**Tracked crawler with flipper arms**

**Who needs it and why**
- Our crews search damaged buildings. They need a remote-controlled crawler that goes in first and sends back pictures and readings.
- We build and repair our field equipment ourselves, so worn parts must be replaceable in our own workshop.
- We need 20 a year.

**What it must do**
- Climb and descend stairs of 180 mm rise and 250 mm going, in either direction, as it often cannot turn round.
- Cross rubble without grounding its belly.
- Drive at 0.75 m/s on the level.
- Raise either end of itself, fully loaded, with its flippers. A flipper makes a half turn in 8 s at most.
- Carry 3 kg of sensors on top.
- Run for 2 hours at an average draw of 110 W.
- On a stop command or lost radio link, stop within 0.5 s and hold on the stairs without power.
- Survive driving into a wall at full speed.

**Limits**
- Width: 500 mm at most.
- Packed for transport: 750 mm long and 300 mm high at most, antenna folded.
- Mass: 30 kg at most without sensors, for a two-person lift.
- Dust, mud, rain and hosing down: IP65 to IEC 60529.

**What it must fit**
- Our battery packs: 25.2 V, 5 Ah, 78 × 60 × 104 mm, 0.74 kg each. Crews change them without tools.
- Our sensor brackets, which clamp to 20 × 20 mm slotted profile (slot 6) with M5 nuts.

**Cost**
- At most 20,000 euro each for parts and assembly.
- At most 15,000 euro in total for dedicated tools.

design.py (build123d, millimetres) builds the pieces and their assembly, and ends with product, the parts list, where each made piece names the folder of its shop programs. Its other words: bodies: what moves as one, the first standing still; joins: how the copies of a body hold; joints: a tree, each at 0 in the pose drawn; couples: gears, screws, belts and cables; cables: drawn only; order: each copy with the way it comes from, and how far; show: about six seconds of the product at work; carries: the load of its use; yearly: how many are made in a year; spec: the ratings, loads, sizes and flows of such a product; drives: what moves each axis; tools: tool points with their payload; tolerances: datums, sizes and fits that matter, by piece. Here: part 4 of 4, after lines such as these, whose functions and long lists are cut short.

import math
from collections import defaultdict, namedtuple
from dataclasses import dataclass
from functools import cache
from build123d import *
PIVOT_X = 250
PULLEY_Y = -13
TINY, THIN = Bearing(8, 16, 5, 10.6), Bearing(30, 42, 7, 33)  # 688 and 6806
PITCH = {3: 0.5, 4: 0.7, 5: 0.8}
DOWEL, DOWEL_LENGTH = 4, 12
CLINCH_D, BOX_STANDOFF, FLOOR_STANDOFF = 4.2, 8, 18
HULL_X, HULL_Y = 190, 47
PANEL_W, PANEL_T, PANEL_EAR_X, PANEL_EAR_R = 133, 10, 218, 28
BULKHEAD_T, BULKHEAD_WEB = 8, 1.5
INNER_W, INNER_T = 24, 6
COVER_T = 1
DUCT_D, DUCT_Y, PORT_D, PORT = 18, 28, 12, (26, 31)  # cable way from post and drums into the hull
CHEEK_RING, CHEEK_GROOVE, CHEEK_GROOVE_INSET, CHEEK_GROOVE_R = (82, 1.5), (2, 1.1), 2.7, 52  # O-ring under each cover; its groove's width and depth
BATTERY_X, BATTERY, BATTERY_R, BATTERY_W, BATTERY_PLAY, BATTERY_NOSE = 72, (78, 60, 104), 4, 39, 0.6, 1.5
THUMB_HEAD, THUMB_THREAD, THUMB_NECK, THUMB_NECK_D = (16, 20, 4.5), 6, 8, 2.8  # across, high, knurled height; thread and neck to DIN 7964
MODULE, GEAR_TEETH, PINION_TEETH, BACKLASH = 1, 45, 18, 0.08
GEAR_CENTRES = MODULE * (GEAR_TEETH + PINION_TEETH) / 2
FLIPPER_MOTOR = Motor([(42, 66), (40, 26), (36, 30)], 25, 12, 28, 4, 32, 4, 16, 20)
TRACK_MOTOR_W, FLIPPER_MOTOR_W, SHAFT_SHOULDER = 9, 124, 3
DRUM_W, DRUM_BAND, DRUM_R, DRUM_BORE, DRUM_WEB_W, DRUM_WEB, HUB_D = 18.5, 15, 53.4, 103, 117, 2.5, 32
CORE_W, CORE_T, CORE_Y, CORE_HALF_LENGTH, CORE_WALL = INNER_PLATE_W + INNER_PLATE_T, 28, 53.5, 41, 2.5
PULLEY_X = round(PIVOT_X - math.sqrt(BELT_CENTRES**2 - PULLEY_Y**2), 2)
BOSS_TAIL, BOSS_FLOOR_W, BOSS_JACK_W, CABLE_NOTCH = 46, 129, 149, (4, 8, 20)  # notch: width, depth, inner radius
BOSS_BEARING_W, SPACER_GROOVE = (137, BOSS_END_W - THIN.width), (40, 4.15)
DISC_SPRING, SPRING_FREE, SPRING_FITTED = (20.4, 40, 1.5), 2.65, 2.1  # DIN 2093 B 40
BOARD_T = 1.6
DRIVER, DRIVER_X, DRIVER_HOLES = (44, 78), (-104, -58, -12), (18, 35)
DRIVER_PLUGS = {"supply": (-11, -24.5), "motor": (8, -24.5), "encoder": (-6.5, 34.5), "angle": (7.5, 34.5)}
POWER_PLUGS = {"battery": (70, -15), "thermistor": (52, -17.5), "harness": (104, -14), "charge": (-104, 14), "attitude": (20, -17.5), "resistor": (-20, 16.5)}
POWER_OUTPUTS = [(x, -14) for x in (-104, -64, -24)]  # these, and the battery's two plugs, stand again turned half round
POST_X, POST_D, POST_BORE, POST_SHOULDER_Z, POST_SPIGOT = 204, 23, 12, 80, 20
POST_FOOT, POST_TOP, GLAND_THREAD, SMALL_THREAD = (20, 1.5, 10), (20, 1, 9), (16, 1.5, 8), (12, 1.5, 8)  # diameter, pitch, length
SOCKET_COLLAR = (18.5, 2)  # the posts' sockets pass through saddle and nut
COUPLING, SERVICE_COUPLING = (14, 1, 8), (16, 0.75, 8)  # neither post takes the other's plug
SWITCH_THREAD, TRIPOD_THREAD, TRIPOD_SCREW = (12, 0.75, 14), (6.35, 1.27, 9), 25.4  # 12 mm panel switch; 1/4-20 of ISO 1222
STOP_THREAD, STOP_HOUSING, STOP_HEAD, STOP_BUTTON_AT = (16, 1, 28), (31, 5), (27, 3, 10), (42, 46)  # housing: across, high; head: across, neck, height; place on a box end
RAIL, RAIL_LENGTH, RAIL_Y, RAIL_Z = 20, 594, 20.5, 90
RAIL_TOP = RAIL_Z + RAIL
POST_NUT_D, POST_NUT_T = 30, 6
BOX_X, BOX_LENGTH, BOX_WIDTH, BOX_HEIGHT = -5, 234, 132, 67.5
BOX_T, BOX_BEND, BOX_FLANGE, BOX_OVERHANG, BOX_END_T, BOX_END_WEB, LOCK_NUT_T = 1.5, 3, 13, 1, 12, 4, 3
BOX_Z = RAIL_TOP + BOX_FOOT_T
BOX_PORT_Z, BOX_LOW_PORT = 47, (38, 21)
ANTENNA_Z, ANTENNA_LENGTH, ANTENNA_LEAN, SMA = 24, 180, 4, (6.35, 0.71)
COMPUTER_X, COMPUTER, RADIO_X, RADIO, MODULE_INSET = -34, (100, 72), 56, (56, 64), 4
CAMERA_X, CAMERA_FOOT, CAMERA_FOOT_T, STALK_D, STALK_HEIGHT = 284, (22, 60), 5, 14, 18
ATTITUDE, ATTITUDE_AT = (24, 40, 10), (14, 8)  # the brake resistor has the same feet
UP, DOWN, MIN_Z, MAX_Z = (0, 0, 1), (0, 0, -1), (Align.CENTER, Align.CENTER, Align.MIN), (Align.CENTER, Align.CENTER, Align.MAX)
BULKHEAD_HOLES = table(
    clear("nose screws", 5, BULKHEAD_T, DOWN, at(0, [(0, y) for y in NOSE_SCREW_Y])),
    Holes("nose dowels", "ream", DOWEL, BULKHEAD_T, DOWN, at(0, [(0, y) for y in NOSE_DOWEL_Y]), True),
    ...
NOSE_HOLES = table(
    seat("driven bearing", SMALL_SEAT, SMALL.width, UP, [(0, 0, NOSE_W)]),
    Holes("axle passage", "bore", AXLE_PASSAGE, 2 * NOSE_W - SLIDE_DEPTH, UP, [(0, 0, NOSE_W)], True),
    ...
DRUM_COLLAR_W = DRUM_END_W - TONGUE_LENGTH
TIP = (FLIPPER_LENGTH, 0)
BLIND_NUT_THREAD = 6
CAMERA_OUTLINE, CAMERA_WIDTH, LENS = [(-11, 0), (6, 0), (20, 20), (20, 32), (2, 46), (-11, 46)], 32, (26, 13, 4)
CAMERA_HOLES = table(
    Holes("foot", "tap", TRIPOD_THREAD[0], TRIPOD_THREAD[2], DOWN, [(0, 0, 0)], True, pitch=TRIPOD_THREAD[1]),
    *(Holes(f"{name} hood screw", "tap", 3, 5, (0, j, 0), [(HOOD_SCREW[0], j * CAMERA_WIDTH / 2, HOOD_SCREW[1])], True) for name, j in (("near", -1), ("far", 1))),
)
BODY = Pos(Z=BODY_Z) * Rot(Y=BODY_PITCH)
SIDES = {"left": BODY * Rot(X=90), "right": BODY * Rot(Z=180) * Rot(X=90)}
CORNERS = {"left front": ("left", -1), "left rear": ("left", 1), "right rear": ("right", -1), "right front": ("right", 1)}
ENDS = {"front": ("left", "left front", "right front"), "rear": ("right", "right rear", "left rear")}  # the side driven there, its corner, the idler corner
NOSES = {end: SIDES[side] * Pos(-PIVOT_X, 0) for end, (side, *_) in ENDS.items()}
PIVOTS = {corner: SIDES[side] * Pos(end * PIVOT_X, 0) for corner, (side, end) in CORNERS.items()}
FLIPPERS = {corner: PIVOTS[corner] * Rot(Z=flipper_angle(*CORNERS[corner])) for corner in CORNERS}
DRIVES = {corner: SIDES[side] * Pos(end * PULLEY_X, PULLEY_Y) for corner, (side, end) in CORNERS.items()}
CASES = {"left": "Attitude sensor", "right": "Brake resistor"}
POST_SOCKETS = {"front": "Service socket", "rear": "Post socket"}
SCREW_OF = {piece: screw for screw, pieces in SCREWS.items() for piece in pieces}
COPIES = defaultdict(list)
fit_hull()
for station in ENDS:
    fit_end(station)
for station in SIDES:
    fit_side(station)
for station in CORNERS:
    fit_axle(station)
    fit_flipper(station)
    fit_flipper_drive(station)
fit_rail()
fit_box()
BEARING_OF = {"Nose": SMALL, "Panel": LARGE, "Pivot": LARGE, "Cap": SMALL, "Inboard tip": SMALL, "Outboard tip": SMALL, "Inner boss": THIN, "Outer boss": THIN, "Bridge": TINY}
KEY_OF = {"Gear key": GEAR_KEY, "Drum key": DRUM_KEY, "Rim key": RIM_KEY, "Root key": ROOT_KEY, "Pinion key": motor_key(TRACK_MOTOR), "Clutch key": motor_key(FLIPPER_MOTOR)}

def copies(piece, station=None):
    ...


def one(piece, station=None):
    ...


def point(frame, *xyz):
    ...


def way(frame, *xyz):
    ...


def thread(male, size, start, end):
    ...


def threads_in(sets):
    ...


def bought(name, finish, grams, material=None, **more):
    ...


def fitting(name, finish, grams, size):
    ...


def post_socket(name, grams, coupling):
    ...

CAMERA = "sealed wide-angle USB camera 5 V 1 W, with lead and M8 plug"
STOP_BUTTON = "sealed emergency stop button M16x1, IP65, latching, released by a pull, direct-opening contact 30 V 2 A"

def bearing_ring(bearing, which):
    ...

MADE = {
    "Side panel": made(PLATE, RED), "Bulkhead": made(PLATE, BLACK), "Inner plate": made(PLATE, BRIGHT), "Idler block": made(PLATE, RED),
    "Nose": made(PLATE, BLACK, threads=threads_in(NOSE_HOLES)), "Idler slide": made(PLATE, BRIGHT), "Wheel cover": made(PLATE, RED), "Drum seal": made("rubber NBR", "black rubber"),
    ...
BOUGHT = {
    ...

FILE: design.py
    "Disc spring": bought(f"disc spring DIN 2093 B 40, 40x20.4x1.5, {SPRING_FREE} high when free, 1890 N at {SPRING_FITTED}", "blackened steel", 11, "spring steel"),
    "Cheek O-ring": bought(f"O-ring {CHEEK_RING[0]}x{CHEEK_RING[1]}, NBR 70", "black rubber", 0.6, "rubber NBR"),
    "Sealing washer": bought("bonded sealing washer M5, 5.7x10x1", "stainless steel", 0.4, "stainless steel 304"),
    "Keel nut": bought("blind self-clinching nut M3 of hardened steel, for sheet of 1 mm up to 150 HB", "zinc steel", 0.8, threads=[thread(False, (3, PITCH[3]), -0.9, BLIND_NUT_THREAD)]),
    "Magnet ring": bought("two-track magnet ring 27x38x1.5", "dark grey plastic", 4),
    "Angle sensor": bought("ring-shaped magnetic angle encoder head 42x8, 3.3 V", "dark grey plastic", 7),
    "Cable bush": bought("cable bush for a 21 mm hole, 18 mm bore", "black plastic", 1, "PA6"),
    "Thermal pad": bought("thermal pad 26x22x5, 3 W/mK, ultra-soft, self-adhesive", "light grey rubber", 7, "silicone"),
    "Box thermal pad": bought("thermal pad 38x40x2, 3 W/mK, ultra-soft, self-adhesive", "light grey rubber", 7, "silicone"),
    "Battery": bought("lithium-ion battery 25.2 V 5 Ah 126 Wh with protection board and thermistor", "#2a4f9c plastic", 740),
    "Battery socket": bought("keyed blind-mate battery connector 30 A, with two signal contacts", "black plastic", 10),
    "Thumb screw": bought("captive knurled thumb screw M4x14, 20 high, with nylon patch", "stainless steel", 14, "stainless steel 304", threads=[thread(True, (4, PITCH[4]), -THUMB_NECK, -THUMB_NECK - THUMB_THREAD)]),
    "Attitude sensor": bought("inertial measurement unit 12 V 0.3 W, CAN", "#d07818 plastic", 12),
    "Brake resistor": bought("thick-film brake resistor 6.8 ohm, rated 100 W on a heat sink", "black plastic", 20),
    "Slot nut": bought("slot nut M5, 20 series slot 6", "zinc steel", 2, "mild steel S235", threads=[thread(False, (5, PITCH[5]), 9.4, 4.6)]),
    "Post socket": post_socket("coupling M14x1 with one key, 8 poles 5 A, with pigtail to a Micro-Fit plug", 6, COUPLING),
    "Service socket": post_socket("coupling M16x0.75 with two keys, 6 poles 5 A, with pigtail to a Nano-Fit plug", 7, SERVICE_COUPLING),
    "Harness plug": bought("sealed circular plug, coupling M14x1 with one key, 8 poles 5 A, with strain relief", "black plastic", 14, threads=[thread(False, COUPLING, 0, COUPLING[2])]),
    "Service plug": bought("sealed circular plug, coupling M16x0.75 with two keys, 6 poles 5 A", "#e4f2fa plastic", 16, threads=[thread(False, SERVICE_COUPLING, 0, SERVICE_COUPLING[2])]),
    "Box vent": fitting("membrane vent M12x1.5, IP67, with O-ring", "black plastic", 2, SMALL_THREAD),
    "Box gland": fitting("cable gland M16x1.5, strain relief, 6 to 10 mm", "black plastic", 14, GLAND_THREAD),
    "Panel connector": fitting("sealed M8 connector with plug, 4 poles, panel thread M12x1.5, with pigtail to a pin header", "black plastic", 7, SMALL_THREAD),
    "Box connector": fitting("M12 connector with plug, panel thread M16x1.5", "chrome", 30, GLAND_THREAD),
    "Main switch": fitting("sealed latching push switch M12x0.75, 36 V 3 A", "stainless steel", 9, SWITCH_THREAD),
    "Connector nut": bought("lock nut M12x1.5", "chrome", 2, threads=[thread(False, SMALL_THREAD, 0, LOCK_NUT_T)]),
    "Switch nut": bought("lock nut M12x0.75", "chrome", 1.5, threads=[thread(False, SWITCH_THREAD, 0, LOCK_NUT_T)]),
    "Stop button": fitting(STOP_BUTTON, "#f2c200 plastic", 16, STOP_THREAD),
    "Stop button head": bought(STOP_BUTTON, "#d01820 plastic", 6),
    "Stop button nut": bought("lock nut M16x1", "chrome", 2, threads=[thread(False, STOP_THREAD, 0, LOCK_NUT_T)]),
    "Antenna socket": fitting("RP-SMA bulkhead socket", "brass", 4, (*SMA, 10)),
    "Antenna nut": bought("RP-SMA nut 1/4-36", "brass", 0.4, threads=[thread(False, SMA, 0, 2)]),
    "Antenna": bought("hinged dipole antenna 2.4 and 5 GHz, RP-SMA", "white plastic", 20, threads=[thread(False, SMA, 0, 6.5)]),
    "Computer": bought("single-board computer 100x72, 12 V 10 W, with heat spreader, terminated CAN, open-drain output and USB on pin headers", "#8c97a3 paint", 150),
    "Radio": bought("wireless LAN radio module 12 V 4 W with heat spreader and coaxial lead", "#b9c2c9 paint", 60),
    "Camera": bought(CAMERA, "#5a5752 paint", 70, threads=threads_in(CAMERA_HOLES)),
    "Camera screw, thread lock": bought("socket cap screw 1/4-20 x 1", "stainless steel", 8, "stainless steel 304", threads=[thread(True, TRIPOD_THREAD, 0, -TRIPOD_SCREW)]),
    "Camera lens": bought(CAMERA, "black plastic", 0.3),
    **{piece: {"bought": f"STANDOFF M3x{length}"} for piece, length in (("Floor standoff", FLOOR_STANDOFF), ("Box standoff", BOX_STANDOFF))},
    "Lid nut": {"bought": "CLINCH M3"},
    "Box rail washer": {"bought": "ISO7089 M5", "finish": "stainless steel"},
    **{piece: {"bought": f"ISO2338 {DOWEL}x{DOWEL_LENGTH}"} for piece in ("Nose dowel", "Panel dowel")},
    **{piece: {"bought": f"{standard} M{d}x{length}", "finish": "stainless steel"} for piece, (standard, d, length) in SCREW_OF.items()},
    **{piece: {"bought": f"parallel key DIN 6885 A {key.size}x{key.size}x{key.length}", "material": "steel C45", "finish": "steel"} for piece, key in KEY_OF.items()},
    **{f"{name} bearing {which} ring": bearing_ring(bearing, which) for name, bearing in BEARING_OF.items() for which in ("outer", "inner")},
}

BODIES = {"frame": []}
for copy in (copy for group in COPIES.values() for copy in group if copy.body != "frame"):
    BODIES.setdefault(copy.body, []).append(copy.name)


def joined(how, stations, *pairs):
    return [[a.name, one(b, station), how] for station in stations for piece, b in pairs for a in copies(piece, station)]


# Inner rings are a push fit on the axles; the outer rings of the cap and boss bearings slide in their seats.
BEARING_SEATS = {"Pivot": "Pivot pulley", "Inboard tip": "Tip wheel", "Outboard tip": "Tip wheel"}
JOINS = [
    *joined("press", CORNERS, *((f"{name} bearing outer ring", piece) for name, piece in BEARING_SEATS.items())),
    *joined("press", CORNERS, ("Inner boss bearing inner ring", "Drive pulley"), ("Outer boss bearing inner ring", "Drive pulley"),
            ("Inner pulley flange", "Drive pulley"), ("Outer pulley flange", "Drive pulley")),
    *joined("snap", CORNERS, ("Snap ring", "Drive pulley")),
    *joined("glue", CORNERS, ("Drum seal", "Drum"), ("Drum hub", "Drum"), ("Magnet ring", "Drive pulley"), ("Angle sensor", "Drive boss"),
            ("Inner lining", "Drive pulley"), ("Outer lining", "Pressure plate")),
    # Gear and pinion are keyed, and kept against their shoulders by retaining compound.
    *joined("glue", CORNERS, ("Gear", "Axle")),
    *joined("glue", ENDS, ("Pinion", "Track gearmotor shaft"), ("Cable bush", "Bulkhead")),
    *([one("Nose bearing outer ring", corner), one(piece, end), "press"] for end, (_, *pair) in ENDS.items() for corner, piece in zip(pair, ("Nose", "Idler slide"))),
    *([one("Panel bearing outer ring", corner), one("Side panel" if end < 0 else "Idler block", side), "press"] for corner, (side, end) in CORNERS.items()),
    *joined("press", ENDS, ("Nose dowel", "Nose"), ("Panel dowel", "Bulkhead"), ("Bridge bearing outer ring", "Pinion bridge")),
    *joined("overmould", SIDES, ("Main track", "Main cord")),
    *joined("overmould", CORNERS, ("Flipper track", "Flipper cord")),
    *joined("glue", SIDES, ("Door gasket", "Battery door"), ("Thermal pad", "Side panel")),
    *joined("glue", [None], ("Keel gasket", "Keel"), ("Lid gasket", "Lid pane"), ("Box thermal pad", "Box shell")),
    *joined("press", [None], ("Floor standoff", "Floor"), ("Keel nut", "Floor"), ("Box standoff", "Box shell"), ("Lid nut", "Box shell")),
]

ACROSS = [0, 1, 0]
JOINTS, COUPLES, DRIVE_LIST = [], [], []


def hinge(body, place, w, on="frame", **more):
    JOINTS.append({"name": body, "type": "hinge", "on": on, "moves": body, "at": point(place, 0, 0, w), "axis": ACROSS, **more})


for corner, (side, _) in CORNERS.items():
    axle, flipper, tip, pulley = (f"{corner} {part}" for part in ("axle", "flipper", "tip wheel", "pulley"))
    hinge(axle, PIVOTS[corner], PANEL_W)
    hinge(flipper, PIVOTS[corner], CORE_W, range=[-180, 180])  # it turns without end
    hinge(tip, FLIPPERS[corner] * Pos(TIP), CORE_W + CORE_T / 2, flipper)
    hinge(pulley, DRIVES[corner], BOSS_BEARING_W[1])
    COUPLES.append({"follows": pulley, "drive": flipper, "between": [one("Drive pulley", corner), one("Pivot pulley", corner)], "belt": one("Flipper belt", corner)})
    COUPLES.append({"follows": tip, "drive": axle, "between": [one("Tip wheel", corner), one("Root wheel", corner)], "belt": one("Flipper track", corner)})
    DRIVE_LIST.append({"joint": flipper, "by": [one("Flipper gearmotor", corner), one("Flipper gearmotor shaft", corner)], "rated": 22, "peak": 33, "speed": 28, "brake": True})
for end, (side, driven, _) in ENDS.items():
    idler = next(corner for corner in CORNERS if CORNERS[corner] == (side, 1))
    hinge(f"{side} pinion", NOSES[end] * Pos(GEAR_CENTRES, 0), TRACK_MOTOR_W)
    COUPLES.append({"follows": f"{side} pinion", "drive": f"{driven} axle", "ratio": -GEAR_TEETH / PINION_TEETH, "between": [one("Pinion", end), one("Gear", driven)]})
    for wheel in ("Drum", "Rim wheel"):  # the track meshes along both edges
        COUPLES.append({"follows": f"{idler} axle", "drive": f"{driven} axle", "between": [one(wheel, idler), one(wheel, driven)], "belt": one("Main track", side)})
    DRIVE_LIST.append({"joint": f"{driven} axle", "by": [one("Track gearmotor", end), one("Track gearmotor shaft", end)], "rated": 8, "peak": 15, "speed": 840, "brake": True})


# ---------------------------------------------------------------- order of assembly
def start(piece, station=None):
    return {"put": [copy.name for copy in copies(piece, station)]}


def put(pieces, station=None, along=UP, travel=40):
    """One step; along is the way that the pieces come from, in the first one's own axes."""
    group = [copy for piece in ([pieces] if isinstance(pieces, str) else pieces) for copy in copies(piece, station)]
    return {"put": [copy.name for copy in group], "from": way(group[0].place, *along), "travel": travel}


def bearing(name, station, along=UP, travel=40):
    return put([f"{name} bearing outer ring", f"{name} bearing inner ring"], station, along, travel)


def built(name, steps, frame, along=UP, travel=60):
    return [{"group": name, "steps": steps}, {"put": [f"@{name}"], "from": way(frame, *along), "travel": travel}]


def looped(piece, station):
    """A belt or a ribbed track is laid by hand round wheels of which one at least is still loose."""
    return {"put": [one(piece, station)], "in_place": "wound"}


def cover_steps(corner, cheek):
    cover = [start("Wheel cover", corner), put("Grease plug, nylon patch", corner)]
    return [put("Cheek O-ring", corner, cheek, 140), *built(f"{corner} wheel cover", cover, PIVOTS[corner], travel=140), put("Wheel cover screw, thread lock", corner, travel=20)]


def end_steps(end):
    """The idler's cover goes on first, and the gearmotor goes through it face first: the motor's leads would not pass the cover."""
    _, driven, idler = ENDS[end]
    steps = [start("Nose", end), bearing("Nose", driven), *built(f"{end} slide", [start("Idler slide", end), bearing("Nose", idler)], PIVOTS[idler])]
    steps += [put("Sealing washer", end), put("Take-up screw", end), put("Take-up lock screw", end), *cover_steps(idler, DOWN)]
    steps += [put(["Track gearmotor", "Track gearmotor shaft"], end, DOWN, 60), put("Track gearmotor screw, thread lock", end)]
    steps += [put("Pinion key", end, travel=10), put("Pinion", end, DOWN), *cover_steps(driven, UP)]
    dowels = [{"put": [dowel.name], "from": way(dowel.place, *UP), "travel": 20} for dowel in copies("Panel dowel", end)]
    steps += [put("Nose dowel", end), *built(f"{end} bulkhead", [start("Bulkhead", end), *dowels, put("Idler jack screw, nylon patch", end)], NOSES[end], (1, 0, 0))]
    steps += [put("Nose screw, thread lock", end), put("Cable bush", end, DOWN)]
    return [*built(f"{end} end", steps, NOSES[end], (-1, 0, 0)), put("Inner plate screw, thread lock", end)]


def inner_plate_steps(side):
    steps = [start("Inner plate", side), put("Battery tray", side, (0, 1, 0)), put("Battery socket", side, travel=120), put("Socket screw, thread lock", side, travel=120)]
    return steps + [put(CASES[side]), put("Case screw, thread lock", side)]


def axle_steps(corner):
    pivot, axle, bridge = PIVOTS[corner], [start("Axle", corner), put("Drum key", corner)], []
    for end in (end for end in ENDS if ENDS[end][1] == corner):
        axle += [put("Gear key", corner), put("Gear", corner, DOWN)]
        bridge += [*built(f"{end} bridge", [start("Pinion bridge", end), bearing("Bridge", end, DOWN)], pivot), put("Bridge screw, thread lock", end)]
    drum = [start("Drum", corner), put("Drum hub", corner), put("Drum seal", corner, DOWN)]
    return [*built(f"{corner} axle", axle, pivot, travel=160), *bridge, *built(f"{corner} drum", drum, pivot, travel=220)]


def drive_steps(corner):
    """A flipper drive is built on the bench, where its clutch is run in and set against the brake. It goes into the panel from outside."""
    drive = DRIVES[corner]
    motor = [{"put": [one("Flipper gearmotor", corner), one("Flipper gearmotor shaft", corner)]}, put("Clutch key", corner)]
    pulley = [
        start("Drive pulley", corner), put("Inner pulley flange", corner, DOWN, 50), put("Outer pulley flange", corner), bearing("Outer boss", corner, DOWN), put("Boss spacer", corner, DOWN),
        bearing("Inner boss", corner, DOWN), put("Snap ring", corner, DOWN), put("Magnet ring", corner, DOWN),
        put("Inner lining", corner), put("Clutch hub", corner, travel=60), *built(f"{corner} pressure plate", [start("Pressure plate", corner), put("Outer lining", corner, DOWN)], drive),
        put("Disc spring", corner), put("Clutch cap", corner),
    ]
    boss = [start("Drive boss", corner), *built(f"{corner} gearmotor", motor, drive, DOWN), put("Flipper gearmotor screw, thread lock", corner), put("Angle sensor", corner)]
    boss += [*built(f"{corner} pulley", pulley, drive), put("Spacer screw, thread lock", corner), put("Boss O-ring", corner, DOWN, 160)]
    return [*built(f"{corner} drive", boss, drive, travel=160), put("Boss screw, nylon patch", corner), put("Belt jack screw, nylon patch", corner, travel=12)]


def panel_steps(side):
    driven, idler = (corner for corner in CORNERS if CORNERS[corner][0] == side)
    block = [start("Idler block", side), bearing("Panel", idler, DOWN)]
    steps = [start("Side panel", side), bearing("Panel", driven, DOWN), *built(f"{side} idler block", block, SIDES[side], DOWN), put("Idler block screw, nylon patch", side)]
    steps += [*drive_steps(driven), *drive_steps(idler), put("Thermal pad", side), put("Driver board", side), put("Driver board screw, thread lock", side)]
    return [*built(f"{side} panel", steps, SIDES[side], travel=220), put("Panel screw, thread lock", side)]


def battery_steps(side):
    return [put("Battery", side, travel=220), *built(f"{side} door", [start("Battery door", side), put("Door gasket", side)], SIDES[side], travel=100), put("Thumb screw", side, travel=100)]


def track_steps(side):
    """The two loose rim wheels are set into the track's ends on the bench, with its rib in their grooves, and all three slide on from the side as one."""
    pair = [corner for corner in CORNERS if CORNERS[corner][0] == side]
    track = [{"put": [one("Rim wheel", corner) for corner in pair]}, looped("Main cord", side), looped("Main track", side)]
    steps = [*(put("Rim key", corner) for corner in pair), *built(f"{side} track", track, SIDES[side], travel=220)]
    return steps + [put(piece, corner, travel=70) for corner in pair for piece in ("Wheel flange", "Flange screw, thread lock")]


def flipper_steps(corner):
    """A flipper is built on the bench and goes onto its axle with its track, and it comes off whole for a new track.

    Both wheels are laid loose in the track, rim to rim, which leaves it 70 slack, and are drawn apart, so that the rib enters their grooves and crosses no land.
    The core is pushed in between them, and these four go onto the inner plate as one.
    """
    pivot = PIVOTS[corner]
    holder = [start("Bearing holder", corner), bearing("Cap", corner)]
    wheels = [
        {"put": [one("Root wheel", corner), one("Tip wheel", corner)]}, bearing("Inboard tip", corner, DOWN), bearing("Outboard tip", corner),
        looped("Flipper cord", corner), looped("Flipper track", corner), put("Flipper core", corner),
    ]
    flipper = [
        start("Pivot pulley", corner), bearing("Pivot", corner, DOWN), put("Inner flipper plate", corner), put("Pivot pulley screw, thread lock", corner), put("Tip axle", corner),
        put("Inner tip screw, thread lock", corner), *built(f"{corner} flipper wheels", wheels, pivot), put("Inner core screw, thread lock", corner), put("Tip spacer", corner),
    ]
    return [
        looped("Flipper belt", corner), put("Root key", corner), *built(f"{corner} flipper", flipper, pivot), put("Root spacer", corner), *built(f"{corner} holder", holder, pivot),
        put("Axle washer", corner), put("Axle screw, thread lock", corner),
        # The outer plate goes on last, so that it finds its place on the bearing.
        put("Outer flipper plate", corner), put("Hub cap", corner), put("Hub cap screw, thread lock", corner), put("Outer core screw, thread lock", corner), put("Outer tip screw, thread lock", corner),
    ]


def rail_steps():
    steps = []
    for side in SIDES:
        nuts = sorted(copies("Slot nut", side), key=lambda copy: copy.place.position.X)
        rail = [start("Rail", side), *({"put": [nut.name], "from": way(BODY, 1, 0, 0), "travel": RAIL_LENGTH} for nut in nuts)]
        steps += built(f"{side} rail", rail, BODY)
    for end in ENDS:
        steps += [put("Saddle", end, DOWN), put("Saddle screw, thread lock", end), put("Camera foot", end), put("Camera foot screw, thread lock", end), put(["Camera", "Camera lens"], end), put("Camera screw, thread lock", end)]
    steps += [{"put": [screw.name], "from": way(screw.place, *UP), "travel": 10} for screw in copies("Camera hood screw")]
    box = [start("Box shell"), put("Box standoff", along=DOWN), put("Lid nut", travel=10), put("Antenna socket"), put("Antenna nut"), put("Box end", "front"), put("Box end", "rear")]
    box += [*(put("Box side screw, thread lock", side) for side in SIDES), put("Box foot", along=DOWN), put("Box floor screw, thread lock")]
    steps += [*built("box", box, BODY), put("Box rail washer"), put("Box rail screw, thread lock"), put("Box thermal pad", travel=80), put(["Computer", "Radio"], travel=80), put("Module screw, thread lock", travel=80)]
    steps += [put("Antenna"), put(["Box connector", "Box vent", "Panel connector"], "front", travel=20), put(["Box gland", "Main switch", "Box vent", "Panel connector"], "rear", travel=20)]
    for piece, reach in (("Connector nut", 12), ("Switch nut", 12), ("Stop button nut", STOP_THREAD[2])):
        if piece == "Stop button nut":  # the buttons would bar the way to the low connectors' nuts, and so follow them
            steps += [put(["Stop button", "Stop button head"], end) for end in ENDS]
        for nut in copies(piece):
            steps += [{"put": [nut.name], "path": [[reach * v for v in way(nut.place, *UP)], [BOX_HEIGHT * v for v in way(BODY, *UP)]]}]
    steps += [*built("lid", [start("Lid pane"), put("Lid gasket")], BODY), put("Lid frame"), put("Lid screw, nylon patch")]
    # The rail is wired and tried as a unit, and plugs into the posts. Posts and post nuts are set with thread lock.
    return [*built("sensor rail", steps, BODY), put("Post nut"), put(["Service plug", "Harness plug"])]


FLOOR_STEPS = [start("Floor"), put("Floor standoff", along=DOWN), put("Keel nut"), put("Power board"), put("Power board screw, thread lock")]
ORDER = [
    *(step for side in SIDES for step in built(f"{side} inner plate", inner_plate_steps(side), SIDES[side])),
    *(step for end in ENDS for step in end_steps(end)),
    # The posts go in with their pigtails loose, and these are plugged to the power board before the deck is shut.
    *(step for end in ENDS for step in built(f"{end} post", [start("Post", end), put(POST_SOCKETS[end], end)], BODY)),
    *(step for corner in CORNERS for step in axle_steps(corner)),
    *(step for side in SIDES for step in panel_steps(side)),
    *built("floor", FLOOR_STEPS, BODY, DOWN), put("Floor screw, thread lock"), put("Slide strip"), put("Strip screw, thread lock"),
    *built("keel", [start("Keel"), put("Keel gasket")], BODY, DOWN), put("Keel screw, nylon patch"), put("Deck"), put("Deck screw, thread lock"),
    *(step for side in SIDES for step in track_steps(side)),
    *(step for corner in CORNERS for step in flipper_steps(corner)),
    *rail_steps(),
    *(step for side in SIDES for step in battery_steps(side)),
]

# ---------------------------------------------------------------- cables
# Battery rail: two packs of 25.2 V 5 Ah, each through its socket, a pair of leads, a 25 A fuse and an ideal diode on the power board,
#   so that neither can feed the other. Each is charged through a diode of its own, and its thermistor reaches the charger.
# Run line: 25.2 V, 1.5 A, by way of the main switch, both emergency stop buttons and a transistor that opens 220 ms after the computer's last pulse (stop key on the
#   remote, lost radio link). It alone feeds the six brake coils and the drivers' logic and gates, and no motor can feed it:
#   when it opens, the drivers go dead and all brakes close, whatever the relay does, while cameras and radio stay live.
# Motor rail: 25.2 V, 21 A at rated load and 36 A at peak, behind the stop relay. The run line charges it through a resistor, and the relay
#   closes 330 ms later. Above 32 V a chopper puts what the motors give back into the brake resistor on the right inner plate.
# 12 V rail: 1.5 A from the converter on the power board, by way of the main switch, for computer, radio, relay coil and attitude sensor.
# 5 V: 0.4 A from the computer's USB headers, for the two cameras. 3.3 V: 0.1 A on each driver, for its encoder and angle sensor.
# On each side one cable with motor rail (three cores of 0.5 mm2 a pole), run line and CAN goes to each of three drivers:
#   first driver (5 A fuse): the near flipper's motor and brake, its encoder, its angle sensor, by a cable each;
#   second driver (15 A fuse; 6.9 A rated, 13 A peak): the track's motor (0.75 mm2 a phase) and brake, and its encoder, by two cables through the nose;
#   third driver (5 A fuse): the far flipper's motor and brake, its encoder, its angle sensor, by cables over the battery.
# All ten fuses are blades under the power board, behind the keel. The bus is terminated at the computer and on the power board.
# The harness through the rear post carries 12 V, CAN, the pulses, the main switch's two wires and the run line back from the stop
#   buttons, which stand in series. It has eight poles and the service
#   line six; their sockets differ in thread and keys, and their headers on the power board in pitch.
# The front post's socket takes the charger in place of its service plug. The charger runs the robot too, so that a flipper can be
#   swung away from the door of a flat pack. Contacts go into their housings on the bench, before a unit goes into the hull.
# An angle sensor reads its pulley, past the clutch, within one turn, which is 188 degrees of flipper. The driver counts the turns,
#   and stores the count when the run line falls and the brake closes.
HALVES = (BODY, BODY * Rot(Z=180))
BEND, PLUG_HEIGHT, SMALL_PLUG_HEIGHT, BATTERY_PLUG_HEIGHT = 3.2, 10, 4.2, 15.6
POWER_Z, DRIVER_W, MODULE_Z = -HULL_Y - COVER_T + FLOOR_STANDOFF + BOARD_T, PANEL_W - BOARD_T, BOX_Z + BOX_STANDOFF + BOARD_T
CABLES = []


def bends(d, *corners):
    """Points and directions along straight runs from corner to corner, joined by arcs of BEND diameters."""
    points = [Vector(corner) for corner in corners]
    ways = [(b - a).normalized() for a, b in zip(points, points[1:])]
    path = [(points[0], ways[0])]
    for corner, before, after in zip(points[1:], ways, ways[1:]):
        reach = BEND * d * math.tan(math.radians(before.get_angle(after)) / 2)
        path += [(corner - before * reach, before), (corner + after * reach, after)]
    return path + [(points[-1], ways[-1])]


def coil(plane, radius, quarters, rise):
    """Spare length wound anticlockwise from the plane's x axis, rising so far in a turn."""
    spokes = [plane.x_dir.rotate(Axis((0, 0, 0), plane.z_dir), 90 * k) for k in range(quarters + 1)]
    return [(plane.origin + spoke * radius + plane.z_dir * rise * k / 4, plane.z_dir.cross(spoke)) for k, spoke in enumerate(spokes)]


def lay(d, path, frame=BODY, finish="black rubber"):
    CABLES.append({"d": d, "finish": finish, "through": [["frame", point(frame, *p), way(frame, *along)] for p, along in path]})


def lead(d, *corners, **more):
    lay(d, bends(d, *corners), **more)


def at_driver(k, plug, run_out):
    """The last two corners of a cable that ends on a plug of the k-th driver."""
    x, z = DRIVER_X[k] - DRIVER_PLUGS[plug][0], DRIVER_PLUGS[plug][1]
    top = DRIVER_W - (PLUG_HEIGHT if plug in ("supply", "motor") else SMALL_PLUG_HEIGHT)
    return (x, run_out - top, z), (x, -top, z)


def through_post():
    (x, y), socket = POWER_PLUGS["charge"], RAIL_TOP + POST_NUT_T - GLAND_THREAD[2]
    return (x, y, POWER_Z + PLUG_HEIGHT), (x, y, DUCT_Y + 5), (-PULLEY_X, 0, DUCT_Y), (-POST_X - 2.3, 0, DUCT_Y), (-POST_X - 2.3, 0, 70), (-POST_X, 0, RAIL_Z), (-POST_X, 0, socket)


for half in HALVES:
    for pole, colour in ((-3.6, "black rubber"), (3.6, "red rubber")):
        x, y = POWER_PLUGS["battery"][0] + pole, POWER_PLUGS["battery"][1]
        lead(3.3, (BATTERY_X + pole, -INNER_W - 2, 0), (x, y, 0), (x, y, POWER_Z + BATTERY_PLUG_HEIGHT), frame=half, finish=colour)
    x, y = POWER_PLUGS["thermistor"]
    lead(2, (BATTERY_X - 9, -INNER_W - 2, 0), (BATTERY_X - 9, -14, 0), (x, y, -10), (x, y, POWER_Z + SMALL_PLUG_HEIGHT), frame=half)
    for k, (x, y) in enumerate(POWER_OUTPUTS):
        lead(6.5, (x, y, POWER_Z + PLUG_HEIGHT), (x, y, 4), (x, -46, 4), *at_driver(k, "supply", 40), frame=half, finish="grey rubber")
    motor_r, sensor_x = FLIPPER_MOTOR.sections[1][0] / 2, PULLEY_X - THIN.outside / 2 - 1.4
    lead(4.5, (motor_r - PULLEY_X, -50, PULLEY_Y), (-114, -50, PULLEY_Y), *at_driver(0, "motor", 22), frame=half)
    lead(3, (motor_r - PULLEY_X, -37, PULLEY_Y), (-120, -37, PULLEY_Y), (-112, -44, 22), *at_driver(0, "encoder", 55), frame=half)
    lead(4.5, (PULLEY_X, -50, PULLEY_Y + motor_r), (PULLEY_X, -50, 39), (14, -50, 39), (-19.5, -78, 12), *at_driver(2, "motor", 18), frame=half)
    lead(3, (PULLEY_X, -37, PULLEY_Y + motor_r), (PULLEY_X, -37, 39), (-5.5, -37, 39), *at_driver(2, "encoder", 35), frame=half)
    near, far = ([(end * sensor_x, -w, PULLEY_Y) for w in (BOSS_FLOOR_W + 1, 102)] for end in (-1, 1))
    lead(2.5, *near, *at_driver(0, "angle", 25), frame=half)
    lead(2.5, *far, (126, -102, 41), (-19.5, -102, 41), *at_driver(2, "angle", 7), frame=half)
    x, port = GEAR_CENTRES - PIVOT_X, PORT[0] - PIVOT_X
    lead(5.5, (x - 11, 70, 11.6), (port - 2.5, 70, PORT[1]), (port - 2.5, 20, PORT[1]), (port - 2.5, -2.4, 26), (-POST_X, -2.4, 22.4), (-82, -2.4, 22.4), (-78, -55, 18), *at_driver(1, "motor", 22), frame=half)
    lead(3, (x - 2, 100, 14.8), (port + 2.5, 100, PORT[1]), (port + 2.5, 18, PORT[1]), (port + 2.5, 2.6, 26), (-POST_X - 1, 2.6, 22), (-68, 2.6, 22), (-66, -45, 28), *at_driver(1, "encoder", 35), frame=half)
    lead(7, *through_post(), frame=half)

for plug, height in (("attitude", SMALL_PLUG_HEIGHT), ("resistor", PLUG_HEIGHT)):
    lead(3, (*POWER_PLUGS[plug], POWER_Z + height), (*POWER_PLUGS[plug], ATTITUDE_AT[1] - ATTITUDE[0] / 2))

PORT_Z, LOW_Y, LOW_Z, HEADER = BOX_Z + BOX_PORT_Z, BOX_LOW_PORT[0], BOX_Z + BOX_LOW_PORT[1], Vector(BOX_X + COMPUTER_X + 42, 0, MODULE_Z + 9)
REAR_X, USB_X, USB_Z = BOX_X + BOX_LENGTH / 2, BOX_X + COMPUTER_X - 42, MODULE_Z + 5
lead(7, (POST_X, 0, RAIL_TOP + POST_NUT_T + SOCKET_COLLAR[1] + COUPLING[2]), (POST_X, 0, 188), (168, 0, 188), (151, 0, PORT_Z), (HEADER.X, 0, PORT_Z), HEADER)
lead(4, (-POST_X, 0, 148), (-POST_X, 0, 160), (-228, -6, 184), (-246, 6, 170), (-228, 16, 156), (-200, 14, 170), (-182, 0, 169), (-172, 0, PORT_Z), (USB_X, 0, PORT_Z), (USB_X, 0, HEADER.Z))
lead(3, (-POST_X + 6, -9, 140), (-184, -22, 130), (-178, -26, 112), (-160, -LOW_Y, 112), (-156, -LOW_Y, LOW_Z), (-101, -LOW_Y, LOW_Z), (-101, -14, USB_Z), (USB_X - 5, -14, USB_Z), finish="#9fd4f0 rubber")
for y in (-1.5, 1.5):
    lead(1.8, (REAR_X - SWITCH_THREAD[2], y - LOW_Y, PORT_Z), (90, y - LOW_Y, PORT_Z), (80, y - 26, 148), (HEADER.X, y - 13, 148), HEADER + (0, y - 13, 0), finish="red rubber")
for way_out in (-1, 1):  # the front and the rear stop button
    x, y, z = BOX_X + way_out * (BOX_LENGTH / 2 - STOP_THREAD[2]), way_out * STOP_BUTTON_AT[0], BOX_Z + STOP_BUTTON_AT[1]
    lead(3, (x, y, z), (x - way_out * 14, y, z), (HEADER.X, way_out * 7.2, z), HEADER + (0, way_out * 7.2, 0), finish="red rubber")
lead(4, (BOX_X + RADIO_X + 21, 4, MODULE_Z + 14), (BOX_X + RADIO_X + 21, 4, 150), (HEADER.X, 13, 150), HEADER + (0, 13, 0), finish="blue rubber")
lead(2, (BOX_X, 10 - BOX_WIDTH / 2, BOX_Z + ANTENNA_Z), (BOX_X, -45, BOX_Z + ANTENNA_Z), (BOX_X + RADIO_X, -45, 130), (BOX_X + RADIO_X, -20, 128))

CAMERA_BACK_X, CAMERA_LEAD_Z = CAMERA_X + CAMERA_OUTLINE[0][0], RAIL_TOP + STALK_HEIGHT + 8
front_coil = coil(Plane((-246, -6, 134), x_dir=DOWN, z_dir=(0, -1, 0)), 21, 8, -6)
front_run = bends(3.5, (-214, 24, 112), (-176, 27, 112), (-158, LOW_Y, LOW_Z), (-101, LOW_Y, LOW_Z), (-101, 14, USB_Z), (USB_X - 5, 14, USB_Z))
lay(3.5, [(Vector(-CAMERA_BACK_X, -10, CAMERA_LEAD_Z), Vector(0.6, 0, -1)), *front_coil, *front_run])
rear_coil = coil(Plane((246, 0, 123), x_dir=(0, 1, 0), z_dir=UP), 19, 8, -4.5)
rear_run = bends(3.5, (222, 26, 112), (166, 27, 112), (148, LOW_Y, LOW_Z), (88, LOW_Y, LOW_Z), (70, 48, 130), (USB_X, 48, USB_Z), (USB_X, 25, USB_Z))
lay(3.5, [(Vector(CAMERA_BACK_X, 10, CAMERA_LEAD_Z), Vector(-1, 0.2, -0.3)), *rear_coil, *rear_run])


def dowel_places(holes, faces=()):
    dowels = [{"at": list(Vector(p) - Vector(holes.normal) * 3), "d": DOWEL, "size": "H7", "position": 0.02} for p in holes.points]
    return {"general": "ISO 2768-mK", "features": [*dowels, *faces]}


# With these two lengths held, the worst sum of tolerances leaves each drum seal's lip within its range.
BULKHEAD_ENDS = [{"at": [i * PANEL_W, 0, BULKHEAD_T / 2], "place": 0.1} for i in (-1, 1)]
DRUM_ENDS = {"general": "ISO 2768-mK", "datums": [[1 - DRUM_R, 0, DRUM_COLLAR_W - DRUM_W]], "features": [{"at": [1 - DRUM_R, 0, 0], "place": 0.1}]}


def stride(seconds, tracks, flippers):
    move = {f"{driven} axle": angle for (_, driven, _), angle in zip(ENDS.values(), tracks)} | {f"{corner} flipper": angle for corner, angle in zip(CORNERS, flippers)}
    return {"move": move, "seconds": seconds}


product = {
    "name": "Tracked crawler robot with four flippers",
    "yearly": 20,
    "pieces": {**{name: {**piece, "folder": piece["folder"] or name.lower().replace(" ", "_")} for name, piece in MADE.items()}, **BOUGHT},
    "bodies": BODIES,
    "joins": JOINS,
    "joints": JOINTS,
    "couples": COUPLES,
    "drives": DRIVE_LIST,
    "tools": [{"on": one("Rail", "left"), "at": point(BODY, PULLEY_X, RAIL / 3 - RAIL_Y, RAIL_TOP), "payload_kg": 3}],
    "carries": [{"on": [copy.name for copy in copies("Rail")], "newtons": 30}],
    "tolerances": {"Nose": dowel_places(NOSE_HOLES["dowels"]), "Bulkhead": dowel_places(BULKHEAD_HOLES["nose dowels"], BULKHEAD_ENDS), "Drum": DRUM_ENDS},
    "cables": CABLES,
    "order": ORDER,
    "show": [
        stride(1.2, (-300, -300), (75, -65, -65, 0)),
        stride(1.2, (-600, -600), (0, -150, -150, 0)),
        stride(1.2, (-300, -900), (0, -65, -65, 75)),
        stride(1.2, (-600, -1200), (0, 0, 0, 180)),
        stride(1.2, (-900, -1500), (0, 0, 0, 0)),
    ],
    "spec": {"size": [921, 445, 420], "grams": 22000, "volts": 24, "watts": 110, "run_hours": 2, "use": "vehicle, outdoor"},
}
